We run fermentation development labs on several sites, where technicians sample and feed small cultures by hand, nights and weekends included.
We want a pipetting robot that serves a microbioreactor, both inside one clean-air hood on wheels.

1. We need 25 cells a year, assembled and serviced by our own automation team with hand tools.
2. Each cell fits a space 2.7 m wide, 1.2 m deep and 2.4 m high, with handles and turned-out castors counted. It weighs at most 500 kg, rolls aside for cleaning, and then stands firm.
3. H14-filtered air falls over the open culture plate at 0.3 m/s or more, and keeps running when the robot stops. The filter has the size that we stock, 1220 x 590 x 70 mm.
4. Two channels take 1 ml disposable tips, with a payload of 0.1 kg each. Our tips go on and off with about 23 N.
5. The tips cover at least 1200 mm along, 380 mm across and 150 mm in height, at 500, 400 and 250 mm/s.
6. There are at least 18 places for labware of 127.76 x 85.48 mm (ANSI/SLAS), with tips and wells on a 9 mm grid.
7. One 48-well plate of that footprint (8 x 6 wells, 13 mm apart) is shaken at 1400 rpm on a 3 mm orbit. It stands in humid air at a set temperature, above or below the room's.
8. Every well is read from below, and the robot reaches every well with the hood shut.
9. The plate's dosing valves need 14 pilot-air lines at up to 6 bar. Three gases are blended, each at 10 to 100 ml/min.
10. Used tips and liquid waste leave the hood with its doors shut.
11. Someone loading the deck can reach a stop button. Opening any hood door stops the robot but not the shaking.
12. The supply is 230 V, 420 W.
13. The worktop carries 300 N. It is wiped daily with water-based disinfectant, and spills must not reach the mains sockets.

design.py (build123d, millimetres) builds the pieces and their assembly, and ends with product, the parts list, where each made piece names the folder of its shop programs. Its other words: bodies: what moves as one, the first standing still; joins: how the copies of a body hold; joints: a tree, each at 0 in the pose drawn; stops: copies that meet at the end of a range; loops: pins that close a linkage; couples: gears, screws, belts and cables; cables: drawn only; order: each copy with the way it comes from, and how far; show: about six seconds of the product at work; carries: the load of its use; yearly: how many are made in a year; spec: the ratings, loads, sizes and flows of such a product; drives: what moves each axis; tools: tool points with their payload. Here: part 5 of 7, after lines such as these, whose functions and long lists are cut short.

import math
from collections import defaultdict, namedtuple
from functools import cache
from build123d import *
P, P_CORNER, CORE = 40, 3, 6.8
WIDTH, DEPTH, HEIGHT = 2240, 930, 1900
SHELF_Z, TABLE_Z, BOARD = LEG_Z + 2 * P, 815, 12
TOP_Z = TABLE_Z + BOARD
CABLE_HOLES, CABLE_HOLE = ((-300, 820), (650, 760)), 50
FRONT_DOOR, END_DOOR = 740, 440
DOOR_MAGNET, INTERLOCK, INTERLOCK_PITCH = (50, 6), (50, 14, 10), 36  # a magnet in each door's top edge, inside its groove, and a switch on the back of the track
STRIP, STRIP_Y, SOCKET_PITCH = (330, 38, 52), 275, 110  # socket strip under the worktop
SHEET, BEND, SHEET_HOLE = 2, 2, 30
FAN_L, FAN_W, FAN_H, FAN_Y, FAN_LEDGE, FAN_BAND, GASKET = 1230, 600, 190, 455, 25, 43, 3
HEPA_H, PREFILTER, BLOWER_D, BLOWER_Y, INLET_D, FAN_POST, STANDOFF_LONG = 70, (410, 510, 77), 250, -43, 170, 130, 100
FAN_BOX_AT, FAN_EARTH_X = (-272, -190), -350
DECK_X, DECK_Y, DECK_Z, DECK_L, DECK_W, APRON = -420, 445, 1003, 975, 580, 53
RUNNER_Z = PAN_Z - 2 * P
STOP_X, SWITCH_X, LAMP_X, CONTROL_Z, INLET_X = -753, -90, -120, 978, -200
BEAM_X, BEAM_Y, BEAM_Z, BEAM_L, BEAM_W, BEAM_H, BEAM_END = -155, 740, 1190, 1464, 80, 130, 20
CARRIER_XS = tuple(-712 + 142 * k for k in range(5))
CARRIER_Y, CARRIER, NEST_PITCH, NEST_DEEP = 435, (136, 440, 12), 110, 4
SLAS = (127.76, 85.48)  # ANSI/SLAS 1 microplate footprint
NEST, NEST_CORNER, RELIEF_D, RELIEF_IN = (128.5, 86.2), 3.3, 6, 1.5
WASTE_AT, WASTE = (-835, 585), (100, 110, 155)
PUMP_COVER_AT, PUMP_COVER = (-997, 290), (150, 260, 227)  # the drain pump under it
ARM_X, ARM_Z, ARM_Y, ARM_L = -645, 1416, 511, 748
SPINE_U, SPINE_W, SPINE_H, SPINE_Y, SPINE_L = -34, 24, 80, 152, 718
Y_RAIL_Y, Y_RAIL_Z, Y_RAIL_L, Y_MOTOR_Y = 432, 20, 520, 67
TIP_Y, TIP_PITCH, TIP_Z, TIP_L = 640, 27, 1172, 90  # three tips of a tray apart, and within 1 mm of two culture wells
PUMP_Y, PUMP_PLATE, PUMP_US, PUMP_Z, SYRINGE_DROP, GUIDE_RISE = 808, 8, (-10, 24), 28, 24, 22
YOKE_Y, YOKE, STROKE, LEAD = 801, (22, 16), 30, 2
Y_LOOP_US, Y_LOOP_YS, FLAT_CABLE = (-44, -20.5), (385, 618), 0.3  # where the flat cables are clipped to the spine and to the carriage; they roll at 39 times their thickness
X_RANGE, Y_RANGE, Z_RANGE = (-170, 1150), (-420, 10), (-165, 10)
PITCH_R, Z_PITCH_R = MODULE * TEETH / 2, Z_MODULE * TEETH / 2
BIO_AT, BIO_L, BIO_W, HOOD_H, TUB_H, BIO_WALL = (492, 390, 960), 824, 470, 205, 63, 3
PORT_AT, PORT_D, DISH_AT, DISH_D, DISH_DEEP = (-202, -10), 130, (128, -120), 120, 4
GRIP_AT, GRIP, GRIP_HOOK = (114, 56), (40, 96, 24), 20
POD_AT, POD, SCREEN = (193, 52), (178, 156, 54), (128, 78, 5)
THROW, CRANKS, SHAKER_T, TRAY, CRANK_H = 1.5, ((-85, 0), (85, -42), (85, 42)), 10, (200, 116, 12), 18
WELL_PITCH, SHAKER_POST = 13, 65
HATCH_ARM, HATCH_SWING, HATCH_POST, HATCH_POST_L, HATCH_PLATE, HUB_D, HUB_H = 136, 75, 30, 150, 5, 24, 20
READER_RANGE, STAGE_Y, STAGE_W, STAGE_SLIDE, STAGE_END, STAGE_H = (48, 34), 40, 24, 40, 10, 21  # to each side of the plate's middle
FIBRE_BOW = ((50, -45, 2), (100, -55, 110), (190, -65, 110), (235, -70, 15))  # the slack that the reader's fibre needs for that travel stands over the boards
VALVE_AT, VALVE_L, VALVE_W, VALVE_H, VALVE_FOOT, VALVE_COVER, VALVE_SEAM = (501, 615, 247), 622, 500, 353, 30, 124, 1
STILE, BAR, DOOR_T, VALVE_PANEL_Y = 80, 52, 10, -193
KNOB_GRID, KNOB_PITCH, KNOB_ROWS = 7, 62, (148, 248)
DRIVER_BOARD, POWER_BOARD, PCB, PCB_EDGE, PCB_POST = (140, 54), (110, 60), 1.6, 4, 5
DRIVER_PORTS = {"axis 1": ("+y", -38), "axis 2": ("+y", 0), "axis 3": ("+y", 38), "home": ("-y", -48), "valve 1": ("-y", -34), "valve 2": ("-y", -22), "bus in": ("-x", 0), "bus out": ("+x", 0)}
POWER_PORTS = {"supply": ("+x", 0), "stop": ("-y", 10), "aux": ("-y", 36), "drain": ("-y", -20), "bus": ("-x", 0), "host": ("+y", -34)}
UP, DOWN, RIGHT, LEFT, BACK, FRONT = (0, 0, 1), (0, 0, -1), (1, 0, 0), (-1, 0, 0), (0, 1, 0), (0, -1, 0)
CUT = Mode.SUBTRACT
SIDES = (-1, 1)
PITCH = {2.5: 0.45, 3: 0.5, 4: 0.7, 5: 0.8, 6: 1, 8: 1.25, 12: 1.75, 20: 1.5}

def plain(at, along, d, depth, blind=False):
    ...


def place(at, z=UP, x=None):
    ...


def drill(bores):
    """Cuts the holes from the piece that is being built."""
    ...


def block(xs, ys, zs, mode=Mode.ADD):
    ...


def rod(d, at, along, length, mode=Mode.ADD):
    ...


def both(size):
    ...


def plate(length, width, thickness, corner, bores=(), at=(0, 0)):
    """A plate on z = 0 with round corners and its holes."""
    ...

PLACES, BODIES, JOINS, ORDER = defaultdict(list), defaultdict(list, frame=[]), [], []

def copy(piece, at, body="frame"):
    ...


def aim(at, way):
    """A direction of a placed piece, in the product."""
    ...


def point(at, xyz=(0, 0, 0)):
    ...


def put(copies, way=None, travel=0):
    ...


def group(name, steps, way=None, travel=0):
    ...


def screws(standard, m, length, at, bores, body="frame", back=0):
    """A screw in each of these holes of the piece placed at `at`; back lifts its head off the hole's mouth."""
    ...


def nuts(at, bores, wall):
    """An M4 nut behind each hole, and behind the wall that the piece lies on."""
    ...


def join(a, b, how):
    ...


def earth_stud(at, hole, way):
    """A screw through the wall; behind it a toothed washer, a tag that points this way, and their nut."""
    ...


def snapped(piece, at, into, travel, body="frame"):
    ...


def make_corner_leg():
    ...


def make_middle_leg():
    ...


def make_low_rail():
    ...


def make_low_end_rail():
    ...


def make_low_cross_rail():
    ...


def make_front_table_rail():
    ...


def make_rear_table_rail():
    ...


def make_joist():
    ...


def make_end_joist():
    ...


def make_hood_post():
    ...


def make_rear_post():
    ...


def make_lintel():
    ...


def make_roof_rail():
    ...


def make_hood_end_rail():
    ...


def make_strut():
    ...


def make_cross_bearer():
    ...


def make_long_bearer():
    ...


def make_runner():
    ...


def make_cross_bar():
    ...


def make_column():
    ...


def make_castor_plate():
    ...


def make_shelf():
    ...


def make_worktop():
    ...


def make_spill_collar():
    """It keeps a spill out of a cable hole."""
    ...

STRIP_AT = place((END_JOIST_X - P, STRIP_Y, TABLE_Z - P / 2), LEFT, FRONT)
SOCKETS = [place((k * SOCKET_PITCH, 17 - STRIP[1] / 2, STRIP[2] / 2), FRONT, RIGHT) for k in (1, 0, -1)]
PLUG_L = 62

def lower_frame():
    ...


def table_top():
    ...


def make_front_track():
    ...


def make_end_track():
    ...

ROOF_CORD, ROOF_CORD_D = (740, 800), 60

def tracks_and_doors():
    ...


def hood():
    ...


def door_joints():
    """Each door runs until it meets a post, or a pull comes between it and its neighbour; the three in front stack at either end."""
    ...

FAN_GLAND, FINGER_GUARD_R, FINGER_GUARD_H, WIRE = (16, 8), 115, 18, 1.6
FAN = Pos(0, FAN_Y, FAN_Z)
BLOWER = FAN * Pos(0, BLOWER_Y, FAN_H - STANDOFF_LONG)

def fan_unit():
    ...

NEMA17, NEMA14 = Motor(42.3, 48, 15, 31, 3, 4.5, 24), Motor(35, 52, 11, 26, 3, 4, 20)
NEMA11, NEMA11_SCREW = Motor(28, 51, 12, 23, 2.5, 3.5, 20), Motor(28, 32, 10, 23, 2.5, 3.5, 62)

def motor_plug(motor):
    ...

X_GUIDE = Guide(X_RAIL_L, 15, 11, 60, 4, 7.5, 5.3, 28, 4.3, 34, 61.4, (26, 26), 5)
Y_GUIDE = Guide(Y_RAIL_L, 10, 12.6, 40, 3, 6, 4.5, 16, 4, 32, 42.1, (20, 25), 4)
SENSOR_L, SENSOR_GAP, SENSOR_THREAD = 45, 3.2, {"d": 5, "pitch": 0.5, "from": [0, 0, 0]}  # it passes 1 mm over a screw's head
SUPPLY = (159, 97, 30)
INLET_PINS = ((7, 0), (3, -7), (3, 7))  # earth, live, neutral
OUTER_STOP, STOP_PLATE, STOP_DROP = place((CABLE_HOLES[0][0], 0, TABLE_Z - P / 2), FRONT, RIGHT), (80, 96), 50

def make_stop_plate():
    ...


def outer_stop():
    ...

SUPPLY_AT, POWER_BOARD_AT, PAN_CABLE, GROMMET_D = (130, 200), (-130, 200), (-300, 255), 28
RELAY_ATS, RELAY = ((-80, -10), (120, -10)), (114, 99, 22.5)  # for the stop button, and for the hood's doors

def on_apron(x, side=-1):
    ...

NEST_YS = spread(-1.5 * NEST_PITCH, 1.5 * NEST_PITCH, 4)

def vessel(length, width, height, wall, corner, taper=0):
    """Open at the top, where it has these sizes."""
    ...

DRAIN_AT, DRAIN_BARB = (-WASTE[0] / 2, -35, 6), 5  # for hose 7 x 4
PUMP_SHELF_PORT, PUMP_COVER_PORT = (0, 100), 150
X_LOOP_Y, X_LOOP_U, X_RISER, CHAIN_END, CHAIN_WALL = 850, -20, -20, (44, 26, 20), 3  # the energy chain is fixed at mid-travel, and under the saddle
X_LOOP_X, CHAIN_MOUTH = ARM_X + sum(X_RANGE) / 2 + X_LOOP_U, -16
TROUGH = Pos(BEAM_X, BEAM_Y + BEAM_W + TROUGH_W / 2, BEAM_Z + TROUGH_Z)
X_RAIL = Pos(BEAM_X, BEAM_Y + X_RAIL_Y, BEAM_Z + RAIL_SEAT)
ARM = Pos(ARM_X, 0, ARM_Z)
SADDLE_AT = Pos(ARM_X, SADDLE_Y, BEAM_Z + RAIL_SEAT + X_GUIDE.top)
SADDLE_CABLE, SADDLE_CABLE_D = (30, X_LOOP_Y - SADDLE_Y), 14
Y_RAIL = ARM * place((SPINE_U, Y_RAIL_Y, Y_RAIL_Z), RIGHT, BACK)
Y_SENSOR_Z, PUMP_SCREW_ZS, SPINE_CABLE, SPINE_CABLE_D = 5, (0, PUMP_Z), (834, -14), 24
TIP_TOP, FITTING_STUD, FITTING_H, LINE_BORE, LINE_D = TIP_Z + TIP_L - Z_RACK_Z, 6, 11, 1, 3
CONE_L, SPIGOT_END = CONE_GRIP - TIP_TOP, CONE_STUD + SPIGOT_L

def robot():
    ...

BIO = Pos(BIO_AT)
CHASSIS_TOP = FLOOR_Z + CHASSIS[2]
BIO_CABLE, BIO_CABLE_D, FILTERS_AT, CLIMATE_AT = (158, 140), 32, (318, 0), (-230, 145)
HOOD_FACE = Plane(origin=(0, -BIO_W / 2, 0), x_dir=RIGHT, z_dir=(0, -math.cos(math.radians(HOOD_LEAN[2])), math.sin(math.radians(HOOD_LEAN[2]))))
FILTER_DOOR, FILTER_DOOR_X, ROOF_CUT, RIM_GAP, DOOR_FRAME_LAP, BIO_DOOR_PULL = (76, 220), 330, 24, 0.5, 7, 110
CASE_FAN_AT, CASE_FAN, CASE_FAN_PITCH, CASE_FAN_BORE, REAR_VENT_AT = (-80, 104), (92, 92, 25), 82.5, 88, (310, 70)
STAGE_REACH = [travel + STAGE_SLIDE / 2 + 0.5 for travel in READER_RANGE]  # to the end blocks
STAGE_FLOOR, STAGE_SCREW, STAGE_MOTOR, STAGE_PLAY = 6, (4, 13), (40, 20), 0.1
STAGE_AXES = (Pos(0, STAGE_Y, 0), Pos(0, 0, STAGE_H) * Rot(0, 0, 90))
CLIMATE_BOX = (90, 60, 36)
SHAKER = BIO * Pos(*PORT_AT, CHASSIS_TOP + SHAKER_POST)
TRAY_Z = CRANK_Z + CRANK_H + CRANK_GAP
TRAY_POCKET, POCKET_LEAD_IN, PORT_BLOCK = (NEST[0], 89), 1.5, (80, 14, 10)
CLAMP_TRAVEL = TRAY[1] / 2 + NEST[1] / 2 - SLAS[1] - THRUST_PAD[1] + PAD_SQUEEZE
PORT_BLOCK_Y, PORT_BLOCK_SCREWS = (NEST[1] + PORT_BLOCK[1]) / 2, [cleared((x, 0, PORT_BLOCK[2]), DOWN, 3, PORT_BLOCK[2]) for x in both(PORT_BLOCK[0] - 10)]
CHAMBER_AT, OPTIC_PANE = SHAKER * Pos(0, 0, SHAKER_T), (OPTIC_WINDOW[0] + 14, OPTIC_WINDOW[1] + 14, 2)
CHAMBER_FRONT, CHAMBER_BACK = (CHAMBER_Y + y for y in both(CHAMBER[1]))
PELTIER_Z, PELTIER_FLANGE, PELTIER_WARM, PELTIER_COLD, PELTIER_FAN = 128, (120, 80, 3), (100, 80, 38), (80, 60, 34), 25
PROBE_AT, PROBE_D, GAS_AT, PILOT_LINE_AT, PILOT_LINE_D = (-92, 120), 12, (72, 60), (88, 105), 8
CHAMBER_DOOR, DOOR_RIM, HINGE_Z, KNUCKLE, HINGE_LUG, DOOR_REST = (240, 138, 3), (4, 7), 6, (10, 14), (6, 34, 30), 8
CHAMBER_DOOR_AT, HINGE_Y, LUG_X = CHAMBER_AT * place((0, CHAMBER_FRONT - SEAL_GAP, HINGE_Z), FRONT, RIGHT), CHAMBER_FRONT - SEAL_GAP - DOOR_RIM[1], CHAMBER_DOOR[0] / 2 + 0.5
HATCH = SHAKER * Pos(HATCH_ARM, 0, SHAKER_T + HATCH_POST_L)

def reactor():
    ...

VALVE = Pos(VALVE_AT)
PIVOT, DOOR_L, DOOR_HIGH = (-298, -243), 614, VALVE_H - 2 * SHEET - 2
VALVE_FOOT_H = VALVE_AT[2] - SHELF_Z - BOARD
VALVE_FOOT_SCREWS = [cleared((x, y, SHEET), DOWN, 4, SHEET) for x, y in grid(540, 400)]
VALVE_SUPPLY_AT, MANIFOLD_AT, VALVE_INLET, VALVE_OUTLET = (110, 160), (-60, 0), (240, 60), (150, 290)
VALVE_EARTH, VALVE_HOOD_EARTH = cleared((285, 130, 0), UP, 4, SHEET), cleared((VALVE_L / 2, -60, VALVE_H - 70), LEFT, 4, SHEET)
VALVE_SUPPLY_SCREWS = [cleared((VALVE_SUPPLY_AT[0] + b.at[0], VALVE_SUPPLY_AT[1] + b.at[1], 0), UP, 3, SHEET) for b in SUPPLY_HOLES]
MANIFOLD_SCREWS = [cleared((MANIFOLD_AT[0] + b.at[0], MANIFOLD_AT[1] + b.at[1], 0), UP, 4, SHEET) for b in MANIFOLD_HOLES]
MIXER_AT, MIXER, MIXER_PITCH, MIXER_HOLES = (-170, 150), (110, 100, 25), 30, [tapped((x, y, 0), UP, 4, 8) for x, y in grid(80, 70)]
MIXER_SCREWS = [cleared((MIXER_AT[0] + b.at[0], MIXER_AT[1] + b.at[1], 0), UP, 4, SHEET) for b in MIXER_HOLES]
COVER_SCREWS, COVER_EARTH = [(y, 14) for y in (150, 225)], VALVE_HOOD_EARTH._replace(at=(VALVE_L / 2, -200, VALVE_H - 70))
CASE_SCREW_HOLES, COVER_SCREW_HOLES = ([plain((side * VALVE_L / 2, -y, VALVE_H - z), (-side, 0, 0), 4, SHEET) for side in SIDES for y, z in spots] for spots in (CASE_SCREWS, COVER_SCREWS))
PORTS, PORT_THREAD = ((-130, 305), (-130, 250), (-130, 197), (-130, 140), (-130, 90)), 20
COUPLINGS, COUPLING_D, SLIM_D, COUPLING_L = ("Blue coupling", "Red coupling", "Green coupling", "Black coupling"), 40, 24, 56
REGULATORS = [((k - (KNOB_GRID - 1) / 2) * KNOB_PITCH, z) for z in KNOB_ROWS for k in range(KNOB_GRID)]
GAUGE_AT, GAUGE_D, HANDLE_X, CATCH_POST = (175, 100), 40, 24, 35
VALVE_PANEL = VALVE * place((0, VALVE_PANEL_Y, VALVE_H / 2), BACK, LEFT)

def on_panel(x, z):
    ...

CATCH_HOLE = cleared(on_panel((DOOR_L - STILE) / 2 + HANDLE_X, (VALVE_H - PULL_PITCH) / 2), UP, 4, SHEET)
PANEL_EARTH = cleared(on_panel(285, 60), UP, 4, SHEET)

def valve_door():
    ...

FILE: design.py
def valve_unit():
    base, hood_at = copy("Valve base", VALVE), VALVE * Pos(0, 0, VALVE_H) * Rot(180, 0, 0)
    feet = [copy("Valve foot", VALVE * Pos(*b.at[:2], -VALVE_FOOT_H)) for b in VALVE_FOOT_SCREWS]
    steps = put(base) + put(feet, DOWN, 15) + screws("ISO7380", 4, 8, VALVE, VALVE_FOOT_SCREWS)
    for piece, (x, z) in (("Inlet", VALVE_INLET), ("Sheet grommet", VALVE_OUTLET)):
        steps += snapped(piece, VALVE * place((x, VALVE_W / 2, z), BACK, RIGHT), base, 40)
    steps += put([copy("Supply", VALVE * Pos(*VALVE_SUPPLY_AT, SHEET)), copy("Manifold", VALVE * Pos(*MANIFOLD_AT, SHEET)), copy("Gas mixer", VALVE * Pos(*MIXER_AT, SHEET))], UP, 30)
    steps += screws("ISO7380", 3, 4, VALVE, VALVE_SUPPLY_SCREWS) + screws("ISO7380", 4, 8, VALVE, MANIFOLD_SCREWS + MIXER_SCREWS) + earth_stud(VALVE, VALVE_EARTH, BACK)
    panel = copy("Valve panel", VALVE_PANEL)
    front = put(panel) + put([copy("Regulator", VALVE_PANEL * Pos(on_panel(x, z))) for x, z in REGULATORS], BACK, 20)
    front += put([copy("Regulator knob", VALVE_PANEL * Pos(on_panel(x, z))) for x, z in REGULATORS], FRONT, 20) + snapped("Gauge", VALVE_PANEL * place(on_panel(*GAUGE_AT), DOWN), panel, 30)
    catch = VALVE_PANEL * place(CATCH_HOLE.at, DOWN)
    front += put(copy("Catch post", catch), FRONT, 12) + nuts(VALVE_PANEL, [CATCH_HOLE], 0) + put(copy("Pot magnet", catch * Pos(0, 0, CATCH_POST)), FRONT, 12) + earth_stud(VALVE_PANEL, PANEL_EARTH, FRONT)
    ports = [VALVE * place((-VALVE_L / 2, y, z), LEFT) for y, z in PORTS]
    case = put(copy("Valve hood", hood_at)) + put([copy(piece, at) for piece, at in zip((*COUPLINGS, "Data gland"), ports)], LEFT, 20)
    case += put([copy("Coupling nut", at * Pos(0, 0, -SHEET) * Rot(180, 0, 0)) for at in ports], RIGHT, 20) + earth_stud(hood_at, VALVE_HOOD_EARTH, FRONT)
    steps += group("valve panel", front, UP, VALVE_H + 10) + group("valve door", valve_door(), UP, 15)
    steps += group("valve hood", case, UP, VALVE_H + 10) + screws("TAPPING", 3.5, 9.5, hood_at, CASE_SCREW_HOLES)
    steps += group("valve cover", put(copy("Valve cover", hood_at)) + earth_stud(hood_at, COVER_EARTH, BACK), UP, VALVE_H + 10) + screws("TAPPING", 3.5, 9.5, hood_at, COVER_SCREW_HOLES)
    for foot in feet:
        join(foot, "Shelf-1", "rests")
    return group("valve unit", steps, FRONT, 900)


def valve_door_swing():
    """Until its face meets the middle leg."""
    x, y = VALVE_AT[0] + PIVOT[0] - P / 2 + P_CORNER, VALVE_AT[1] + PIVOT[1] - P_CORNER
    return round(math.degrees(math.atan2(x, y) + math.acos((DOOR_T / 2 + P_CORNER) / math.hypot(x, y))), 1)


# ---------------------------------------------------------------- what is kept on the shelf

TUB_AT, STORAGE_TUB, TUB_LID = (-742, 152), (570, 350, 325), (610, 390, 34)
BIN_AT, BIN, CASE_AT, CASE, LAPTOP_AT, LAPTOP = (940, 310), (205, 420, 255), (-670, 700), (260, 240, 420), (500, 240), (380, 250, 22)
BIN_RIB_YS, BIN_RIB_ZS, BIN_HOOK, LID_PANEL = (-75, 115), (115, 170, 215), (170, 22, 14), (470, 280, 14)
CAN_ATS, CAN, CAN_NECK = ((-960, 500), (-960, 720)), (145, 190, 205), (50, 30)  # system water and waste, behind the tub


@cache
def make_can():
    with BuildPart() as can:
        for inset, mode in ((0, Mode.ADD), (1.5, CUT)):
            add(plate(CAN[0] - 2 * inset, CAN[1] - 2 * inset, CAN[2] - 2 * inset, 25 - inset).moved(Pos(0, 0, inset)), mode=mode)
        rod(CAN_NECK[0], (0, 0, CAN[2]), UP, CAN_NECK[1])
        drill([plain((0, 0, CAN[2] + CAN_NECK[1]), DOWN, 12, CAN_NECK[1] + 2)])
    return can.part


@cache
def make_storage_tub():
    return vessel(*STORAGE_TUB, 2.5, 45, 5)


@cache
def make_tub_lid():
    with BuildPart() as lid:
        add(plate(TUB_LID[0], TUB_LID[1], TUB_LID[2], 55))
        fillet(lid.edges().group_by(Axis.Z)[-1], 16)
        add(plate(STORAGE_TUB[0] + 2, STORAGE_TUB[1] + 2, 8, 46), mode=CUT)
        add(plate(STORAGE_TUB[0] - 14, STORAGE_TUB[1] - 14, TUB_LID[2] - 3, 38), mode=CUT)
        for grown, mode in ((3, Mode.ADD), (0, CUT)):
            add(plate(LID_PANEL[0] + 2 * grown, LID_PANEL[1] + 2 * grown, LID_PANEL[2] + grown, 30 + grown).moved(Pos(0, 0, TUB_LID[2] - LID_PANEL[2] - grown)), mode=mode)
    return lid.part


@cache
def make_tub_latch():
    """It wraps the lid's end, which lies on x = 0."""
    with BuildPart() as latch:
        with BuildSketch(Plane.XZ) as side:
            Polygon((-45, TUB_LID[2]), (0, TUB_LID[2]), (0, 0), (-8, 0), (-8, -4), (4, -4), (4, TUB_LID[2] + 4), (-45, TUB_LID[2] + 4), align=None)
            fillet(side.vertices().sort_by_distance((4, TUB_LID[2] + 4, 0))[0], 8)
        extrude(amount=65, both=True)
    return latch.part


def hopper(size, lip, slope):
    """A box whose front top edge is cut away."""
    with BuildPart() as box:
        add(vessel(*size, 3, 10))
        with BuildSketch(Plane.YZ):
            Polygon((-size[1] / 2 - 1, lip), (-size[1] / 2 + 4, lip), (slope - size[1] / 2, size[2] + 1), (-size[1] / 2 - 1, size[2] + 1), align=None)
        extrude(amount=size[0], both=True, mode=CUT)
    return box.part


@cache
def make_parts_bin():
    with BuildPart() as box:
        add(hopper(BIN, 125, 40))
        for side in SIDES:
            wall = [side * BIN[0] / 2 + x for x in both(5)]
            block(wall, (55 - BIN[1] / 2, BIN[1] / 2 - 10), (BIN[2] - 12, BIN[2]))
            for y in BIN_RIB_YS:
                block((wall[0] + 2 * side, wall[1] + 2 * side), (y - 7, y + 7), (20, BIN[2]))
            for z in BIN_RIB_ZS:
                block(wall, BIN_RIB_YS, (z - 3, z + 3))
        block(both(BIN_HOOK[0]), (BIN[1] / 2 - 1, BIN[1] / 2 + BIN_HOOK[1]), (BIN[2] - BIN_HOOK[2], BIN[2]))
    return box.part


@cache
def make_waste_box():
    return hopper((CASE[1], CASE[0], CASE[2]), CASE[2] - 75, 90)


@cache
def make_laptop():
    with BuildPart() as laptop:
        add(plate(*LAPTOP, 14))
        chamfer(laptop.edges().filter_by(Axis.Z, reverse=True), 3)
    return laptop.part


WALL_PLUG = place((985, -150, 18.5), BACK, RIGHT)


def plugs():
    steps = put(copy("Plug", WALL_PLUG), UP, 20)
    for piece, socket in zip(("White plug", "Plug", "Plug"), SOCKETS):
        plug = copy(piece, STRIP_AT * socket)
        steps += put(plug, DOWN, 45)
        join(plug, "Socket strip-1", "press")  # plugs are held by their sockets' spring contacts
    for k, at in enumerate(PLACES["Inlet"], 1):
        plug = copy("Appliance plug", at)
        steps += put(plug, BACK, 20)
        join(plug, f"Inlet-{k}", "press")
    return steps


def shelf_things():
    z = SHELF_Z + BOARD
    lid_at = Pos(*TUB_AT, z + STORAGE_TUB[2] - 8)
    tub, lid = copy("Storage tub", Pos(*TUB_AT, z)), copy("Tub lid", lid_at)
    box = put(tub) + put(lid, UP, 20)
    for turn in (0, 180):
        latch = copy("Tub latch", lid_at * Rot(0, 0, turn) * Pos(TUB_LID[0] / 2, 0, 0))
        box += put(latch, aim(Rot(0, 0, turn), RIGHT), 55)
        join(latch, lid, "clamp")
    join(lid, tub, "rests")
    things = [copy("Waste box", Pos(*CASE_AT, z) * Rot(0, 0, -90)), copy("Parts bin", Pos(*BIN_AT, z)), copy("Laptop", Pos(*LAPTOP_AT, z) * Rot(0, 0, 23))]
    things += [copy("Can", Pos(*at, z)) for at in CAN_ATS]
    for thing in (tub, *things):
        join(thing, "Shelf-1", "rests")
    return put(things, FRONT, 900) + group("storage tub", box, FRONT, 420)


# ---------------------------------------------------------------- the whole cell

ORDER += lower_frame() + table_top() + valve_unit() + shelf_things() + robot() + reactor() + plugs() + outer_stop() + tracks_and_doors() + hood() + fan_unit()
DOOR_JOINTS, DOOR_STOPS = door_joints()


def joint(name, kind, on, moves, at, axis, travel=None):
    return {"name": name, "type": kind, "on": on, "moves": moves, "at": list(at), "axis": list(axis)} | ({"range": list(travel)} if travel else {})


def rotor(name, on, piece, k):
    at = PLACES[piece][k - 1]
    return joint(name, "hinge", on, name, point(at), aim(at, UP))


CLAMP_TURN = round(360 * CLAMP_TRAVEL / PITCH[5])
JOINTS = [
    joint("X", "slide", "frame", "arm", point(X_RAIL, (ARM_X - BEAM_X, 0, X_GUIDE.high)), RIGHT, X_RANGE), rotor("X rotor", "arm", "Axis rotor", 1),
    joint("Y", "slide", "arm", "head", point(Y_RAIL, (TIP_Y - Y_RAIL_Y, 0, Y_GUIDE.high)), BACK, Y_RANGE), rotor("Y rotor", "head", "Axis rotor", 2),
    *[joint(f"Z{k}", "slide", "head", f"channel {k}", (ARM_X, TIP_Y + side * TIP_PITCH / 2, ARM_Z), UP, Z_RANGE) for k, side in enumerate(SIDES, 1)],
    *[rotor(f"Z{k} rotor", "head", "Lift rotor", k) for k in (1, 2)],
    *[joint(f"pump {k}", "slide", "arm", f"plunger {k}", point(ARM, (u, YOKE_Y, PUMP_Z + GUIDE_RISE)), FRONT, (-2, STROKE - 2)) for k, u in enumerate(PUMP_US, 1)],
    *[rotor(f"pump {k} rotor", "arm", "Pump screw", k) for k in (1, 2)],
    rotor("shaker", "frame", "Axis rotor", 3),
    joint("tray", "hinge", "shaker", "tray", point(SHAKER, (CRANKS[0][0] + THROW, CRANKS[0][1], TRAY_Z)), UP),
    *[joint(f"idler {k}", "hinge", "frame", f"idler {k}", point(SHAKER, (*CRANKS[k], SHAKER_T)), UP) for k in (1, 2)],
    joint("hatch", "hinge", "frame", "hatch", point(HATCH), UP, (0, HATCH_SWING)),
    joint("reactor door", "slide", "frame", "reactor door", point(BIO * HOOD_FACE.location, (*GRIP_AT, 0)), aim(HOOD_FACE.location, UP), (0, BIO_DOOR_PULL)) | {"comes_out": True, "holds_by": ["Magnet-2", "Steel disc-3"]},
    joint("chamber door", "hinge", "frame", "chamber door", point(CHAMBER_AT, (0, HINGE_Y, HINGE_Z)), RIGHT, (0, 90)) | {"after": {"reactor door": BIO_DOOR_PULL}, "holds_by": ["Catch magnet-1", "Steel disc-1"]},
    joint("plate clamp", "screw", "tray", "plate clamp", point(PLACES["Thrust pad"][0]), FRONT, (0, CLAMP_TURN)) | {"pitch": PITCH[5], "holds_by": ["Thrust pad-1", "Culture plate-1"]},
    joint("reader X", "slide", "frame", "stage saddle", point(BIO, (PORT_AT[0], PORT_AT[1] + STAGE_Y, CHASSIS_TOP + STAGE_FLOOR)), RIGHT, both(2 * READER_RANGE[0])),
    joint("reader Y", "slide", "stage saddle", "reader", point(BIO, (*PORT_AT, CHASSIS_TOP + STAGE_H + STAGE_FLOOR)), BACK, both(2 * READER_RANGE[1])),
    joint("blower", "hinge", "frame", "blower", point(BLOWER), UP),
    joint("valve door", "hinge", "frame", "valve door", point(VALVE, (*PIVOT, SHEET)), DOWN, (0, valve_door_swing())),
    *DOOR_JOINTS]
PER_MM, Z_PER_MM = math.degrees(1 / PITCH_R), math.degrees(1 / Z_PITCH_R)
COUPLES = [
    {"follows": "X rotor", "drive": "X", "ratio": -PER_MM, "between": ["Pinion-1", "X rack-1"]},
    {"follows": "Y rotor", "drive": "Y", "ratio": PER_MM, "between": ["Pinion-2", "Y rack-1"]},
    *[{"follows": f"Z{k} rotor", "drive": f"Z{k}", "ratio": side * Z_PER_MM, "between": [f"Z pinion-{k}", f"Z rack-{k}"]} for k, side in enumerate(SIDES, 1)],
    *[{"follows": f"pump {k} rotor", "drive": f"pump {k}", "ratio": -360 / LEAD, "between": [f"Pump screw-{k}", f"Pump nut-{k}"], "unit": True} for k in (1, 2)]]
# Steppers are rated at half of what they hold at their driver's RMS current: 0.41 N m on a 9 mm pitch radius, 0.06 N m on a 2 mm lead.
# Each Z holds 0.4 N m on 6.3 mm, less a tenth in the mesh. To strip a tip takes 25 N of that: 23 for the tip, 0.9 for the channel's weight and 1.3 in the bushes.
DRIVES = [
    {"joint": "X", "by": ["Axis motor-1", "Axis rotor-1"], "rated": 23, "peak": 45, "speed": 500},
    {"joint": "Y", "by": ["Axis motor-2", "Axis rotor-2"], "rated": 23, "peak": 45, "speed": 400},
    *[{"joint": f"Z{k}", "by": [f"Lift motor-{k}", f"Lift rotor-{k}"], "rated": 28, "peak": 57, "speed": 250} for k in (1, 2)],
    *[{"joint": f"pump {k}", "by": [f"Pump motor-{k}", f"Pump screw-{k}"], "rated": 35, "peak": 70, "speed": 20} for k in (1, 2)],
    {"joint": "shaker", "by": ["Axis motor-3", "Axis rotor-3"], "rated": 0.1, "peak": 0.4, "speed": 8400},
    {"joint": "hatch", "by": ["Small motor-1", "Small rotor-1"], "rated": 0.06, "peak": 0.12, "speed": 120},
    *[{"joint": f"reader {axis}", "by": by, "rated": 10, "peak": 20, "speed": 60} for axis, by in (("X", ["Stage base-1", "Stage saddle-1"]), ("Y", ["Stage saddle-1", "Stage slide-1"]))],
    {"joint": "blower", "by": ["Blower motor-1", "Blower wheel-1"], "rated": 0.35, "peak": 0.5, "speed": 15000}]


def run(body, radius, *corners, at=Pos()):
    """Points of a cable that runs straight between these corners, and rounds each of them."""
    spots = [(at * Pos(corner)).position for corner in corners]
    legs = [b - a for a, b in zip(spots, spots[1:])]
    room = [leg.length * (0.95 if k in (0, len(legs) - 1) else 0.48) for k, leg in enumerate(legs)]
    through = [(spots[0], legs[0])]
    for k, corner in enumerate(spots[1:-1]):
        back = min(radius * math.tan(math.radians(legs[k].get_angle(legs[k + 1])) / 2), room[k], room[k + 1])
        through += [(corner - legs[k].normalized() * back, legs[k]), (corner + legs[k + 1].normalized() * back, legs[k + 1])]
    return [[body, [round(v, 2) for v in spot], [round(v, 4) for v in way.normalized()]] for spot, way in [*through, (spots[-1], legs[-1])]]


def cable(d, colour, *runs):
    return {"d": d, "finish": colour, "through": [spot for points in runs for spot in points]}


def lead(d, colour, body, *corners):
    return cable(d, colour, run(body, 3.5 * d, *corners))


def cord(colour, *corners, d=7):
    return cable(d, colour, run("frame", 90, *corners))


def leaving(at, xyz, way, length):
    """Where a cable ends on a piece, and its first corner."""
    return [point(at, xyz), point(at, Vector(xyz) + Vector(way) * length)]


def at_port(piece, k, name, length):
    size, ports = (DRIVER_BOARD, DRIVER_PORTS) if piece == "Driver board" else (POWER_BOARD, POWER_PORTS)
    edge, along = ports[name]
    way = {"+x": RIGHT, "-x": LEFT, "+y": BACK, "-y": FRONT}[edge]
    return leaving(PLACES[piece][k - 1], (way[0] * size[0] / 2 or along, way[1] * size[1] / 2 or along, PCB + 2.5), way, length)


def at_motor(piece, k, size, length):
    return leaving(PLACES[piece][k - 1], motor_plug(size), FRONT, length)


def at_supply(k, terminal, length):
    """Terminals 0 to 4: live, neutral, earth, minus, plus."""
    return leaving(PLACES["Supply"][k - 1], (SUPPLY[0] / 2 - 8, 30 - 15 * terminal, 16.5), RIGHT, length)


def at_inlet(k, pin, length):
    return leaving(PLACES["Inlet"][k - 1], (*INLET_PINS[pin], -32), DOWN, length)


def at_plug(piece, k, length):
    return leaving(PLACES[piece][k - 1], (4.5, 0, 55) if piece == "Appliance plug" else (0, 0, PLUG_L), UP, length)


def at_tag(name, length):
    k = ("frame", "valve base", "valve panel", "valve hood", "valve cover", "pan", "deck", "fan lid", "fan housing").index(name)
    return leaving(PLACES["Earth tag"][k], (18, 0, 2.4), RIGHT, length)


def at_relay(side, y, length, k=1):
    return leaving(PLACES["Safety relay"][k - 1], (side * RELAY[0] / 2, y, RELAY[2] / 2), (side, 0, 0), length)


def at_sensor(k, length):
    return leaving(PLACES["Home sensor"][k - 1], (0, 0, SENSOR_L), UP, length)


def in_can(k, x, high):
    """From above a can down to its floor."""
    return [(CAN_ATS[k][0] + x, CAN_ATS[k][1], z) for z in (high, ON_SHELF)]


def in_arm(*corners):
    return [point(ARM, corner) for corner in corners]


BLACK_CABLE, GREY_CABLE, WHITE_CABLE, RED_CABLE, EARTH, CORES = "black rubber", "grey rubber", "white rubber", "red rubber", "#6fae2c rubber", ("brown rubber", "blue rubber")
ON_SHELF, ON_TOP = SHELF_Z + BOARD + 5, TOP_Z + 5
(LEFT_X, LEFT_Y), (RIGHT_X, RIGHT_Y) = CABLE_HOLES
PAN_X, PAN_Y = DECK_X + PAN_CABLE[0], DECK_Y + PAN_CABLE[1]

def mains_cables():
    box, front = point(FAN, (*FAN_BOX_AT, FAN_H + SHEET)), STRIP_AT * Pos(STRIP[0] / 2, -STRIP[1] / 2, STRIP[2] / 2)
    cables = [
        cord(BLACK_CABLE, *leaving(front, (-20, 0, 0), FRONT, 150), (1040, 50, 330), (975, -15, 250), (985, -15, 18.5), *at_plug("Plug", 1, 10)[::-1]),
        cord(BLACK_CABLE, *at_plug("Plug", 2, 130), (1060, 620, 560), (1000, 830, ON_SHELF), (900, 990, 307), *at_plug("Appliance plug", 1, 70)[::-1]),
        cord(BLACK_CABLE, *at_plug("Plug", 3, 70), (800, 500, 690), (200, 560, 720), (70, 560, 420), (60, 400, ON_SHELF), (-70, 90, ON_SHELF), (-300, 130, ON_SHELF), (-250, 420, ON_SHELF), (-90, 640, ON_SHELF),
             (LEFT_X + 12, LEFT_Y - 10, 420), (LEFT_X + 12, LEFT_Y - 10, 900), (-195.5, 860, CONTROL_Z), at_plug("Appliance plug", 2, 0)[0]),
        cord(WHITE_CABLE, *at_plug("White plug", 1, 90), (1000, 60, 520), (1000, 60, 300), (920, 50, ON_SHELF), (828, 70, ON_SHELF), (825, 330, 300), (825, 340, 660), (RIGHT_X + 12, RIGHT_Y, 670),
             (RIGHT_X + 12, RIGHT_Y, 950), (*ROOF_CORD, 1300), (*ROOF_CORD, 2120), (500, 760, 2110), (300, 730, box[2] + 5), (box[0], 730, box[2] + 5), (box[0], box[1] + 120, box[2] + 20), (box[0], box[1] + 40, box[2] + 20)),
        lead(6, BLACK_CABLE, "frame", (*box[:2], box[2] - FAN_GLAND[1]), point(BLOWER, (FAN_BOX_AT[0], FAN_BOX_AT[1] - BLOWER_Y, 7)), point(BLOWER, (-100, 0, 7)), point(BLOWER, (-40, 0, 7)))]
    for k, colour in enumerate(CORES):
        switch, x = PLACES["Mains switch"][0], 10 * k
        z = point(switch, (0, 5 - x, 0))[2]
        cables += [lead(2.5, colour, "frame", *at_inlet(2, k + 1, 25), (-110, 600, z), *leaving(switch, (-5.5, 5 - x, -26), DOWN, 60)[::-1]),
                   lead(2.5, colour, "frame", *leaving(switch, (5.5, 5 - x, -26), DOWN, 60), (-84.5, 560, z), *at_supply(2, k, 35)[::-1]),
                   lead(2.5, colour, "frame", *at_inlet(1, k + 1, 28 + 15 * k), *at_supply(1, k, 30)[::-1])]
    earths = []
    for k, name in enumerate(("valve base", "pan"), 1):
        x, y, z = at_tag(name, 26)[1]
        earths += [[*at_inlet(k, 0, 10), *at_tag(name, 16)[::-1]], [*at_supply(k, 2, 40), (x - 30, y, z + 4), *at_tag(name, 26)[::-1]]]
    on_fan = lambda x, y, z: point(FAN, (FAN_EARTH_X + x, y, FAN_H + z))
    earths += [[*leaving(STRIP_AT, (STRIP[0] / 2 - 100, -STRIP[1] / 2, 8), FRONT, 16), *at_tag("frame", 25)[::-1]],
               [*at_tag("deck", 20), (-107, 700, 965), *at_tag("pan", 22)[::-1]],
               [*at_tag("valve hood", 20), point(VALVE, (296, 140, 45)), point(VALVE, (292, 176, 28)), *at_tag("valve base", 28)[::-1]],
               [*at_tag("valve panel", 20), point(VALVE, (295, -120, 30)), point(VALVE, (290, 104, 40)), *at_tag("valve hood", 26)[::-1]],
               [*at_tag("valve cover", 14), *at_tag("valve base", 22)[::-1]],
               [on_fan(18, -185, 10), on_fan(0, -185, 10), *at_tag("fan lid", 40)[::-1]],
               [on_fan(18, -195, 10), on_fan(-15, -195, 10), on_fan(-15, FAN_W / 2 + 12, 6), on_fan(-15, FAN_W / 2 + 10, -45), *at_tag("fan housing", 10)[::-1]]]
    return cables + [lead(2.5, EARTH, "frame", *corners) for corners in earths]


def deck_cables():
    board = lambda name, length: at_port("Power board", 1, name, length)
    z, port = board("stop", 0)[0][2], (PUMP_COVER_AT[0] + PUMP_SHELF_PORT[0], PUMP_COVER_AT[1] + PUMP_SHELF_PORT[1])
    pump, drain = PLACES["Drain pump"][0], leaving(PLACES["Waste station"][0], (DRAIN_AT[0] - 10, *DRAIN_AT[1:]), LEFT, 72)
    return [
        *[lead(2.5, colour, "frame", *at_supply(2, 3 + k, 22 + 6 * k), (-195, 580 - 6 * k, z), (-440, 580 - 6 * k, z), *board("supply", 25)[::-1]) for k, colour in enumerate((BLACK_CABLE, RED_CABLE))],
        lead(5, BLACK_CABLE, "frame", *board("stop", 105), (-600, 510, z), *at_relay(-1, 26, 43)[::-1]),
        lead(4, BLACK_CABLE, "frame", *board("aux", 105), (-400, 510, z), *at_relay(1, 26, 43)[::-1]),
        lead(4, GREY_CABLE, "frame", *at_relay(-1, -26, 63), (-620, 252, CONTROL_Z), *leaving(on_apron(STOP_X), (0, 0, -47), DOWN, 50)[::-1]),
        lead(4, GREY_CABLE, "frame", *at_relay(-1, -15, 133), (-690, PAN_Y, 972), (PAN_X + 9, PAN_Y, 972), (PAN_X + 9, PAN_Y, 918), (PAN_X + 9, 728, 918), (PAN_X + 9, 728, 862), (LEFT_X, 728, 862),
             (LEFT_X, LEFT_Y - 17, 862), (LEFT_X, LEFT_Y - 17, TABLE_Z - P / 2 - STOP_DROP), leaving(PLACES["Stop button"][1], (0, 0, -47), DOWN, 0)[0]),
        lead(4, GREY_CABLE, "frame", *at_relay(1, -26, 43), (-400, 230, CONTROL_Z), *leaving(on_apron(LAMP_X), (0, 0, -14), DOWN, 60)[::-1]),
        lead(4, BLACK_CABLE, "frame", *board("drain", 22), (-670, 593, 985), (PAN_X - 5, PAN_Y - 3, 985), (PAN_X - 5, PAN_Y - 3, 930), (PAN_X - 5, 745, 925), (PAN_X - 5, 745, 845), (PAN_X - 5, 500, 845),
             (port[0] + 6, 500, 845), (port[0] + 6, port[1], 845), (port[0] + 6, port[1], 920), point(pump, (6, 58, 50))),
        cable(5, "#1f6a45 rubber", run("frame", 17, *board("host", 40), (-660, 715, 985), (PAN_X + 3, PAN_Y + 5, 985), (PAN_X + 3, PAN_Y + 5, 930), (PAN_X + 3, 770, 930), (-600, 790, 900)),
              run("frame", 90, (-560, 797, 890), (LEFT_X - 12, LEFT_Y - 10, 890), (LEFT_X - 12, LEFT_Y - 10, 560), (-200, 800, 480), (-110, 800, 700), (-60, 700, 560), (60, 420, ON_SHELF + 6),
                  *leaving(PLACES["Laptop"][0], (-LAPTOP[0] / 2, 60, 11), LEFT, 110)[::-1])),
        lead(7, "clear", "frame", *drain, (drain[1][0], 470, RUNNER_Z + PUMP_COVER_PORT), (drain[1][0], 390, RUNNER_Z + PUMP_COVER_PORT), *leaving(pump, (15, 34, 124), UP, 34)[::-1]),
        lead(7, "clear", "frame", *leaving(pump, (-15, 34, 124), UP, 40), (port[0] - 5, port[1], 1034), (port[0] - 5, port[1], ON_TOP + 1), (port[0] - 5, 860, ON_TOP + 1), (-400, 860, ON_TOP + 30),
             (LEFT_X, LEFT_Y + 6, ON_TOP + 30), (LEFT_X, LEFT_Y + 6, 700), (CAN_ATS[1][0], LEFT_Y + 6, 700), *in_can(1, 0, 600))]


def interlock_cables():
    """From the door relay up the left rear post, and from switch to switch along the tracks."""
    switches = PLACES["Interlock"]
    end = lambda at, side, length=0: leaving(at, (side * INTERLOCK[0] / 2, 0, INTERLOCK[2] / 2), (side, 0, 0), length)
    x, y, z = end(switches[0], -1, END_DOOR / 2 - INTERLOCK[0] / 2 - 6)[1]
    u, v = PAN_X - 8, PAN_Y + 3
    cables = [lead(4, GREY_CABLE, "frame", *at_relay(-1, 26, 23, 2), (-380, 500, 993), (u - 4, 500, 993), (u, v, 993), (u, v, 925), (u, 760, 880), (u, y, 880), (x + 80, y, ON_TOP), (x, y, ON_TOP), (x, y, z), end(switches[0], -1)[0]),
              lead(5, BLACK_CABLE, "frame", at_relay(1, 0, 0)[0], at_relay(-1, 0, 0, 2)[0])]
    for a, b in zip(switches, switches[1:]):
        corner = end(a, 1, (b.position - a.position).dot(Vector(aim(a, RIGHT))) - INTERLOCK[0] / 2 + INTERLOCK[2] / 2 * Vector(aim(a, RIGHT)).dot(Vector(aim(b, UP))))[1:]
        cables.append(lead(4, GREY_CABLE, "frame", end(a, 1)[0], *corner * (aim(a, UP) != aim(b, UP)), end(b, -1)[0]))
    return cables


CHAIN_ZS = (TROUGH.position.Z + SHEET + CHAIN_END[2] / 2, SADDLE_AT.position.Z - CHAIN_END[2] / 2)


def through_chain(dy, radius, before, after):
    """The fixed and the moving run of what lies in the energy chain, so far behind its middle."""
    y, (floor, under), rise = X_LOOP_Y + dy, CHAIN_ZS, ARM_X + SADDLE_CABLE[0]
    return (run("frame", radius, *before, (X_RISER, y, before[-1][2]), (X_RISER, y, floor + 14), (X_RISER - 40, y, floor + 14), (X_RISER - 90, y, floor), (X_LOOP_X + CHAIN_MOUTH, y, floor)),
            run("arm", radius, (ARM_X + X_LOOP_U + CHAIN_MOUTH, y, under), (rise, y, under), (rise, y, ARM_Z - 48), *after))


def arm_cables():
    board = lambda k, name, length: at_port("Driver board", k, name, length)[::-1]
    y, z = SPINE_CABLE
    outside = SPINE_U - SPINE_W - 9
    cables = [
        cable(CHAIN_END[2] - 1, "black plastic", [["frame", [X_LOOP_X + CHAIN_MOUTH, X_LOOP_Y, CHAIN_ZS[0]], LEFT], ["arm", [ARM_X + X_LOOP_U + CHAIN_MOUTH, X_LOOP_Y, CHAIN_ZS[1]], RIGHT]]),
        cable(5, BLACK_CABLE, *through_chain(0, 16, [*at_port("Power board", 1, "bus", 40), (PAN_X + 4, PAN_Y - 45, 985), (PAN_X + 4, PAN_Y - 5, 985), (PAN_X + 4, PAN_Y - 5, 925), (PAN_X + 4, X_LOOP_Y, 925)],
                                             [*in_arm((0, y + 3, z), (outside - 3, y + 3, z), (outside - 3, 770, 0)), *board(2, "bus in", 20)])),
        lead(5, BLACK_CABLE, "arm", board(2, "bus out", 0)[0], board(1, "bus in", 0)[0]),
        lead(3.5, BLACK_CABLE, "arm", *at_motor("Axis motor", 1, NEMA17, 14), *in_arm((14, y - 3, z - 4), (-20, y - 3, z + 5), (outside, y - 3, z + 5), (outside + 2, 770, 41)), *board(2, "axis 1", 14)),
        lead(2.5, GREY_CABLE, "arm", *at_sensor(1, 27), *in_arm((26, y - 4, -30), (-20, y - 4, z - 4), (outside, y - 4, z - 4), (outside, 770, -37)), *board(2, "home", 10))]
    for k, (u, side) in enumerate(zip(PUMP_US, SIDES), 1):
        plug, valve, slit = at_motor("Pump motor", k, NEMA11_SCREW, 12), PLACES["Pump valve"][k - 1], -math.copysign(3, u)
        water = [*in_can(0, 2 * side, 720)[::-1], (CAN_ATS[0][0] + 2 * side, LEFT_Y + 12 + 2 * side, 720), (LEFT_X - 11, LEFT_Y + 12 + 2 * side, 720), (LEFT_X - 11, LEFT_Y + 12 + 2 * side, 900), (-200, X_LOOP_Y + 4.2 * side, 900)]
        cables += [lead(3.5, BLACK_CABLE, "arm", *plug, *in_arm((-34, 846 - 8 * k, 57), (-60, 846 - 8 * k, 45), (-61, 720, 44 - k)), *board(2, f"axis {k + 1}", 12)),
                   *[lead(1.4, colour, "arm", *leaving(valve, (0, -9, -5 + j), FRONT, 12 + 2 * k), *in_arm((-24, y + 3 * k + j, z - 5), (outside, y + 3 * k + j, z - 5), (outside - k, 770, j - 36)),
                          *board(2, f"valve {k}", 9)) for j, colour in zip((-0.7, 0.7), (RED_CABLE, BLACK_CABLE))],
                   cable(LINE_D, "clear", *through_chain(4.2 * side, 11, water, leaving(valve, (0, -15, -14), FRONT, 20)[::-1])),
                   cable(LINE_D, "clear", run("arm", 10, *leaving(valve, (0, 15, -9), BACK, 8 + 4 * k), *in_arm((-50, 877, 22 + 4 * k), (-50, 845, 12 + 4 * k), (-50, 820, 6 + 4 * k), (-50, 146, 6 + 4 * k),
                                                                                                        (slit, 146, 10 + 4 * k), (slit, 165, 60), (slit, 165, 130))),
                         run(f"channel {k}", 0, point(PLACES["Tube fitting"][k - 1], (0, 0, FITTING_H + 30)), point(PLACES["Tip cone"][k - 1], (0, 0, SPIGOT_END))))]
    ends = [at_motor("Axis motor", 2, NEMA17, 38), at_motor("Lift motor", 1, NEMA14, 17), at_motor("Lift motor", 2, NEMA14, 17), at_sensor(2, 9)]
    z, turn = SPINE_H / 2 + 7.5, 688
    for k, (end, name) in enumerate(zip(ends, ("axis 1", "axis 2", "axis 3", "home"))):
        fixed_u, moving_u, start = Y_LOOP_US[0] + 0.5 * (k - 1.5), Y_LOOP_US[1] - 0.5 * (k - 1.5), board(1, name, 16 if k < 3 else 9)[::-1]
        if name == "home":
            start += in_arm((-72, 535, -36), (-72, 535, 20), (-62, 525, 43))
        across = [(22, turn, z)] * (k > 0) + [(23, 702, 30)] * (k == 3)
        cables.append(cable(FLAT_CABLE, GREY_CABLE, run("arm", 11, *start, *in_arm((fixed_u, start[-1][1] - 12, z), (fixed_u, Y_LOOP_YS[0] - 5, z))),
                            run("head", 11, *in_arm((moving_u, Y_LOOP_YS[1] - 5, z), (moving_u, turn, z), *across), *end[::-1])))
    return cables


def reactor_cables():
    power, board = lambda name, length: at_port("Power board", 2, name, length), lambda k, name, length: at_port("Driver board", k, name, length)
    inside, at_chamber = lambda *corners: [point(BIO, corner) for corner in corners], lambda *corners: [point(CHAMBER_AT, corner) for corner in corners]
    x, y, z = point(VALVE, (VALVE_OUTLET[0], VALVE_W / 2, VALVE_OUTLET[1]))
    low, bank, (port_x, port_y) = CHASSIS_TOP + 9, FILTERS_AT[0] - 35, point(BIO, (*BIO_CABLE, 0))[:2]
    entering = lambda u, v, high: [(port_x + u, port_y + v, 860 + v), (port_x + u, port_y + v, BIO_AT[2] + high)]
    rising = lambda u, v, high: [(x + u, y - 60, z + v), (x + u, y + 40 - v, z + v), (x + u, y + 40 - v, 690 - v), (RIGHT_X + u - 6, RIGHT_Y - v, 690 - v), (RIGHT_X + u - 6, RIGHT_Y - v, 860 + v), *entering(u, v, high)]
    from_relay = lambda k, v: [*at_relay(-1, 8 - 12 * k, 103 + 8 * k), (-660 - 8 * k, PAN_Y + v, 993), (PAN_X - 2, PAN_Y + v, 993), (PAN_X - 2, PAN_Y + v, 925), (PAN_X - 2, 760 + v, 925), (PAN_X - 2, 760 + v, 845),
                               (560 - v, 760 + v, 845), (560 - v, port_y + v, 860 + v)]
    manifold, stage, mixer, climate = (PLACES[piece][0] for piece in ("Manifold", "Stage base", "Gas mixer", "Climate controller"))
    at_stage = lambda k: leaving(stage * STAGE_AXES[k], (STAGE_REACH[k] + STAGE_END + STAGE_MOTOR[0], 0, STAGE_SCREW[1]), RIGHT, 20)[::-1]
    at_climate = lambda side, v, length: leaving(climate, (side * CLIMATE_BOX[0] / 2, v, 18), (side, 0, 0), length)
    at_mixer = lambda side, v, length: leaving(mixer, (side * MIXER[0] / 2, v, MIXER[2] / 2), (side, 0, 0), length)
    reader, gland = leaving(PLACES["Reader"][0], (8, 0, 12), RIGHT, 15), point(PLACES["Data gland"][0], (0, 0, COUPLING_L + 90))
    cables = [
        lead(5, BLACK_CABLE, "frame", *leaving(manifold, (160, 5, 15), RIGHT, 55), (x + 8, y - 215, z), *rising(8, 0, -5), *inside((132, 135, -5)), *power("supply", 27)[::-1]),
        lead(3.5, GREY_CABLE, "frame", *leaving(manifold, (160, -3, 15), RIGHT, 62), (x + 5, y - 225, z + 7), *rising(5, 7, -15), *inside((120, 190, -15), (16, 190, -15)), *power("host", 25)[::-1]),
        lead(6, "#3a78c0 rubber", "frame", *at_mixer(1, 0, 45), (x - 7, y - 200, z), *rising(-7, 0, 80), *leaving(PLACES["Gas filter"][0], (0, 0, 30), UP, 70)[::-1]),
        lead(4, GREY_CABLE, "frame", *leaving(manifold, (-10, 40, 15), BACK, 70), *at_mixer(1, -MIXER_PITCH, 25)[::-1]),
        cable(PILOT_LINE_D, "clear", run("frame", 26, *leaving(manifold, (160, 32, 15), RIGHT, 38), (x, y - 190, z - 7), *rising(0.5, -7, 125),
                                         *at_chamber((PILOT_LINE_AT[0], CHAMBER_BACK + 30, PILOT_LINE_AT[1]), (PILOT_LINE_AT[0], PORT_BLOCK_Y, PILOT_LINE_AT[1]), (PILOT_LINE_AT[0], PORT_BLOCK_Y, 75))),
              run("tray", 0, *leaving(PLACES["Port block"][0], (PORT_BLOCK[0] / 2, 0, PORT_BLOCK[2] / 2), RIGHT, 8)[::-1])),
        lead(5, BLACK_CABLE, "frame", *from_relay(0, 8), *entering(-3, 8, 10), *inside((150, 75, 10), (60, 75, 0)), *power("stop", 30)[::-1]),
        lead(3.5, GREY_CABLE, "frame", *from_relay(1, -8), *entering(-8, -8, 150), *inside((20, -91, 150)), *leaving(PLACES["Door switch"][0], (12, 0, 3), RIGHT, 130)[::-1]),
        *[lead(2.5, colour, "frame", *at_supply(1, 4 - k, 30 + 8 * k), *leaving(manifold, (160, -22 - 8 * k, 15), RIGHT, 111 + 8 * k)[::-1]) for k, colour in enumerate((RED_CABLE, BLACK_CABLE))],
        lead(6, GREY_CABLE, "frame", *leaving(PLACES["Laptop"][0], (120, LAPTOP[1] / 2, 11), BACK, 20), (x - 30, gland[1], ON_SHELF), (*gland[:2], ON_SHELF), gland,
             point(PLACES["Data gland"][0], (0, 0, -150)), *leaving(manifold, (-135, -40, 15), FRONT, 30)[::-1]),
        lead(4, "clear", "frame", *leaving(PLACES["Gauge"][0], (0, 0, -25), DOWN, 60), *leaving(manifold, (150, -20, 30), UP, 60)[::-1]),
        lead(5, BLACK_CABLE, "frame", *power("bus", 20), *board(3, "bus in", 35)[::-1]),
        lead(5, BLACK_CABLE, "frame", *board(3, "bus out", 25), *board(4, "bus in", 25)[::-1]),
        lead(5, GREY_CABLE, "frame", *board(4, "bus out", 25), *inside((-15, -70, 5), (200, -90, 5), (bank, -90, 5))),
        lead(3.5, BLACK_CABLE, "frame", *board(3, "axis 1", 20), *inside((-5, 67, -20), (-50, -40, -20), (-80, -115, low), (PORT_AT[0] + CRANKS[0][0], -115, low)), *at_motor("Axis motor", 3, NEMA17, 40)[::-1]),
        lead(2.5, GREY_CABLE, "frame", *board(3, "home", 15), *inside((-30, -22, low), (-80, -105, low), (-372, -105, low + 10)), *at_sensor(4, 20)[::-1]),
        lead(3.5, BLACK_CABLE, "frame", *board(4, "axis 3", 20), *inside((42, -117, 60), (-2, -10, 60)), *at_motor("Small motor", 1, NEMA11, 45)[::-1]),
        lead(2.5, GREY_CABLE, "frame", *board(4, "home", 15), *inside((128, -28, 40), (-30, 34, 40)), *at_sensor(3, 60)[::-1]),
        lead(3.5, BLACK_CABLE, "frame", *board(4, "axis 2", 20), *inside((80, -117, -5), (-25, -20, -5), (-35, 30, -42)), *at_stage(0)),
        cable(3.5, BLACK_CABLE, run("frame", 12, *board(4, "axis 1", 20), *inside((118, -117, -12), (-10, 100, -12), (-60, 108, -6))), run("stage saddle", 12, *inside((PORT_AT[0] + 25, 112, -6)), *at_stage(1))),
        cable(3, "#d88a20 rubber", run("reader", 0, *reader), run("frame", 40, *inside((-60, -45, -1), *FIBRE_BOW, (bank, *FIBRE_BOW[-1][1:])))),
        lead(5, BLACK_CABLE, "frame", *power("aux", 20), *inside((86, 85, -10), (-40, 160, -10)), *at_climate(1, 15, 60)[::-1]),
        lead(4, GREY_CABLE, "frame", *at_climate(1, 24, 40), *inside((-120, 172, 20), (200, 100, 25), (bank, 60, 25))),
        lead(5, RED_CABLE, "frame", point(climate, (28, -10, CLIMATE_BOX[2])), point(PLACES["Peltier unit"][0], (0, PELTIER_WARM[1] / 2, 27))),
        lead(3.5, BLACK_CABLE, "frame", *at_climate(1, -15, 20), *leaving(PLACES["Case fan"][0], (0, -CASE_FAN[1] / 2, CASE_FAN[2] / 2), FRONT, 30)[::-1]),
        lead(3.5, GREY_CABLE, "frame", *leaving(climate, (-30, 0, CLIMATE_BOX[2]), UP, 40), *leaving(PLACES["Climate probe"][0], (0, 0, 18), UP, 19)[::-1]),
        lead(4, GREY_CABLE, "frame", *inside((bank, POD_AT[1] + 30, 60), (POD_AT[0], POD_AT[1] + 30, 60), (POD_AT[0], POD_AT[1] + 30, HOOD_H + 14)), *leaving(PLACES["Display"][0], (0, 24, 0), DOWN, 16)[::-1])]
    for k, regulator in enumerate(PLACES["Regulator"]):
        valve = 40 * (k % KNOB_GRID) + 20 * (k // KNOB_GRID) - 130
        cables += [lead(4, "clear", "frame", *leaving(regulator, (0, 5 * side, 45), UP, 30), *leaving(manifold, (valve, 20 * side, 75), UP, 45 + 10 * side)[::-1]) for side in SIDES]
    inlets = (*[at_mixer(-1, MIXER_PITCH * (1 - k), 57 - 10 * k) for k in range(3)], leaving(manifold, (-160, -20, 15), LEFT, 42))
    for k, piece in enumerate(COUPLINGS):
        start = leaving(PLACES[piece][0], (0, 0, COUPLING_L), UP, 75 - 12 * k)
        cables += [cable(8, BLACK_CABLE, run("frame", 36, *start, (start[1][0], 640, start[1][2] - 60), (start[1][0], 800, ON_SHELF), (start[1][0], DEPTH, ON_SHELF))),
                   lead(6, "clear", "frame", *leaving(PLACES[piece][0], (0, 0, -14), DOWN, 35), *inlets[k][::-1])]
    return cables


# Mains, 230 V 16 A: wall plug, socket strip with its RCD, which earths the frame, and from there three earthed cords of 0.75 mm2.
#   Robot: fused inlet, two-pole mains switch, supply (24 V 6.5 A); pan and deck have each an earth stud.
#   Valve unit: fused inlet, supply (24 V 6.5 A); base, hood, cover and panel have each an earth stud.
#   Fan: fan control with switch and fuse, EC motor (0.6 A); lid and housing have each an earth stud. It is shut in, and keeps the air clean through a stop.
# Stop: both contacts of each of the two stop buttons, and of the chamber's door switch, lie in series on Safety relay-1. One of its contacts makes the robot's motor rail, another the reactor's.
#   They close again only when the lit button beside the mains switch is pressed. Each driver board senses its rail, and waits for a new command.
# Doors: the seven interlocks, two contacts each, lie in series on Safety relay-2, whose contacts follow the first one's in the robot's motor rail.
#   Any open door stops the arm and leaves the cultures shaking. The rail returns when all are shut.
# Robot, 24 V: Power board-1 with a 5 A fuse feeds the safety relays (0.2 A), the logic rail (0.3 A), and by the relays the motor rail (3.5 A) and the drain pump (0.6 A).
#   Both rails and RS-485 reach the arm by the energy chain; the green cable is RS-485 to the laptop. Two switches on each driver board set its address.
#   Each board's controller sets the current of its three drivers over a serial line: the RMS values below to run, a third of them to find home, and a fifth at rest.
#   Driver board-2: X motor (1.5 A) on axis 1, pump motors (0.67 A) on axes 2 and 3, their encoders, the X home sensor, both pump valves (0.1 A), the drain pump's signal.
#   Driver board-1, by four high-flex flat cables over the spine: Y motor (1.5 A), Z motors (1.5 A), their encoders, the Y home sensor. Each board makes its own 5 V, 0.2 A.
#   The Z racks find home by their encoders with their collars on the lower bushes (19 N), and the pumps at the syringe's end (23 N).
#   A channel weighs 0.9 N and its motor's detent holds 2.8 N, so there are no brakes.
# Valve unit, 24 V: manifold (0.8 A; RS-485 to the laptop), and through it the gas mixer (0.4 A) and Power board-2 in the reactor (4.4 A, fuse 5 A).
#   Driver board-3: shaker motor (1.5 A) with its encoder on axis 1, and the sensor that parks its crank. Driver board-4: reader Y and X (0.6 A) on axes 1 and 2, hatch motor (0.67 A) on axis 3,
#   their encoders, the hatch sensor; the stage finds home at its ends. The filter bank on its bus (0.7 A) feeds the display and, by a fibre, the reader.
#   The climate controller (1.9 A; RS-485 by the filter bank) reads the probe, drives the Peltier unit either way and runs the case fan, which carries off 14 W for each kelvin.
#   The boards' other sockets stay free.
# System water: can, two tubes through the chain, valve, syringe, and one unbroken tube through the spine, in an arch to the rack and down it onto the cone's barb. Waste: well, pump, can.
# Gas: the blue, the red and the green coupling, each to a flow controller of the mixer; from there 10 to 100 ml/min through the sterile filter into the chamber.
# Pilot air: black coupling, regulators, manifold, a line of 14 tubes to the port block, and the dosing valves in the culture plate.
# The free lengths, 860 of the energy chain, 290 of the Y loop and 700 of each arch, are drawn as the shortest curves between their ends
CABLES = mains_cables() + deck_cables() + interlock_cables() + arm_cables() + reactor_cables()

TO_TROUGH = {"X": CARRIER_XS[1] - ARM_X, "Y": CARRIER_Y + NEST_YS[1] - TIP_Y}
TO_REACTOR = {"X": BIO_AT[0] + PORT_AT[0] + THROW + WELL_PITCH / 2 - ARM_X, "Y": BIO_AT[1] + PORT_AT[1] + (NEST[1] - SLAS[1] + WELL_PITCH) / 2 - TIP_Y}
TO_WASTE = {"X": X_RANGE[0] + 5, "Y": WASTE_AT[1] - 35 - TIP_Y}


def under_well(column, row):
    return {"reader X": (column - 3.5) * WELL_PITCH, "reader Y": (row - 2.5) * WELL_PITCH}


SHOW = [
    {"move": {"blower": 720, "hatch": HATCH_SWING, "shaker": 1080, **TO_TROUGH, **under_well(0, 0)}, "seconds": 1.2},
    {"move": {"Z1": -156, "Z2": -156, "shaker": 1800, **under_well(2, 0)}, "seconds": 0.7},
    {"move": {"pump 1": 25, "pump 2": 25, "shaker": 2880, **under_well(7, 0)}, "seconds": 1.3},
    {"move": {"Z1": 0, "Z2": 0, "shaker": 3600, **under_well(7, 2)}, "seconds": 0.7},
    {"move": {**TO_REACTOR, "hatch": 0, "shaker": 5040, **under_well(4, 4)}, "seconds": 2.2},
    {"move": {"Z1": -162, "Z2": -162}, "seconds": 0.7},
    {"move": {"pump 1": 0, "pump 2": 0}, "seconds": 1.3},
    {"move": {"Z1": 0, "Z2": 0}, "seconds": 0.7},
    {"move": {**TO_WASTE, "hatch": HATCH_SWING, "shaker": 6480, **under_well(0, 5)}, "seconds": 2.7}]

if __name__ == "__main__":
    assembly = Compound(children=[
        *[at * make_corner_leg() for at in PLACES["Corner leg"]],  # Corner leg
        *[at * make_middle_leg() for at in PLACES["Middle leg"]],  # Middle leg
        *[at * make_low_rail() for at in PLACES["Low rail"]],  # Low rail
        *[at * make_low_end_rail() for at in PLACES["Low end rail"]],  # Low end rail
        *[at * make_low_cross_rail() for at in PLACES["Low cross rail"]],  # Low cross rail
        *[at * make_front_table_rail() for at in PLACES["Front table rail"]],  # Front table rail
        *[at * make_rear_table_rail() for at in PLACES["Rear table rail"]],  # Rear table rail
        *[at * make_joist() for at in PLACES["Joist"]],  # Joist
        *[at * make_end_joist() for at in PLACES["End joist"]],  # End joist
        *[at * make_hood_post() for at in PLACES["Hood post"]],  # Hood post
        *[at * make_rear_post() for at in PLACES["Rear post"]],  # Rear post
        *[at * make_lintel() for at in PLACES["Lintel"]],  # Lintel
        *[at * make_roof_rail() for at in PLACES["Roof rail"]],  # Roof rail
        *[at * make_hood_end_rail() for at in PLACES["Hood end rail"]],  # Hood end rail
        *[at * make_strut() for at in PLACES["Strut"]],  # Strut
        *[at * make_cross_bearer() for at in PLACES["Cross bearer"]],  # Cross bearer
        *[at * make_long_bearer() for at in PLACES["Long bearer"]],  # Long bearer
        *[at * make_runner() for at in PLACES["Runner"]],  # Runner
        *[at * make_cross_bar() for at in PLACES["Cross bar"]],  # Cross bar
        *[at * make_column() for at in PLACES["Column"]],  # Column
        *[at * make_castor_plate() for at in PLACES["Castor plate"]],  # Castor plate
        *[at * make_shelf() for at in PLACES["Shelf"]],  # Shelf
        *[at * make_worktop() for at in PLACES["Worktop"]],  # Worktop
        *[at * make_spill_collar() for at in PLACES["Spill collar"]],  # Spill collar
        *[at * make_stop_plate() for at in PLACES["Stop plate"]],  # Stop plate
        *[at * make_front_track() for at in PLACES["Front track"]],  # Front track
        *[at * make_end_track() for at in PLACES["End track"]],  # End track
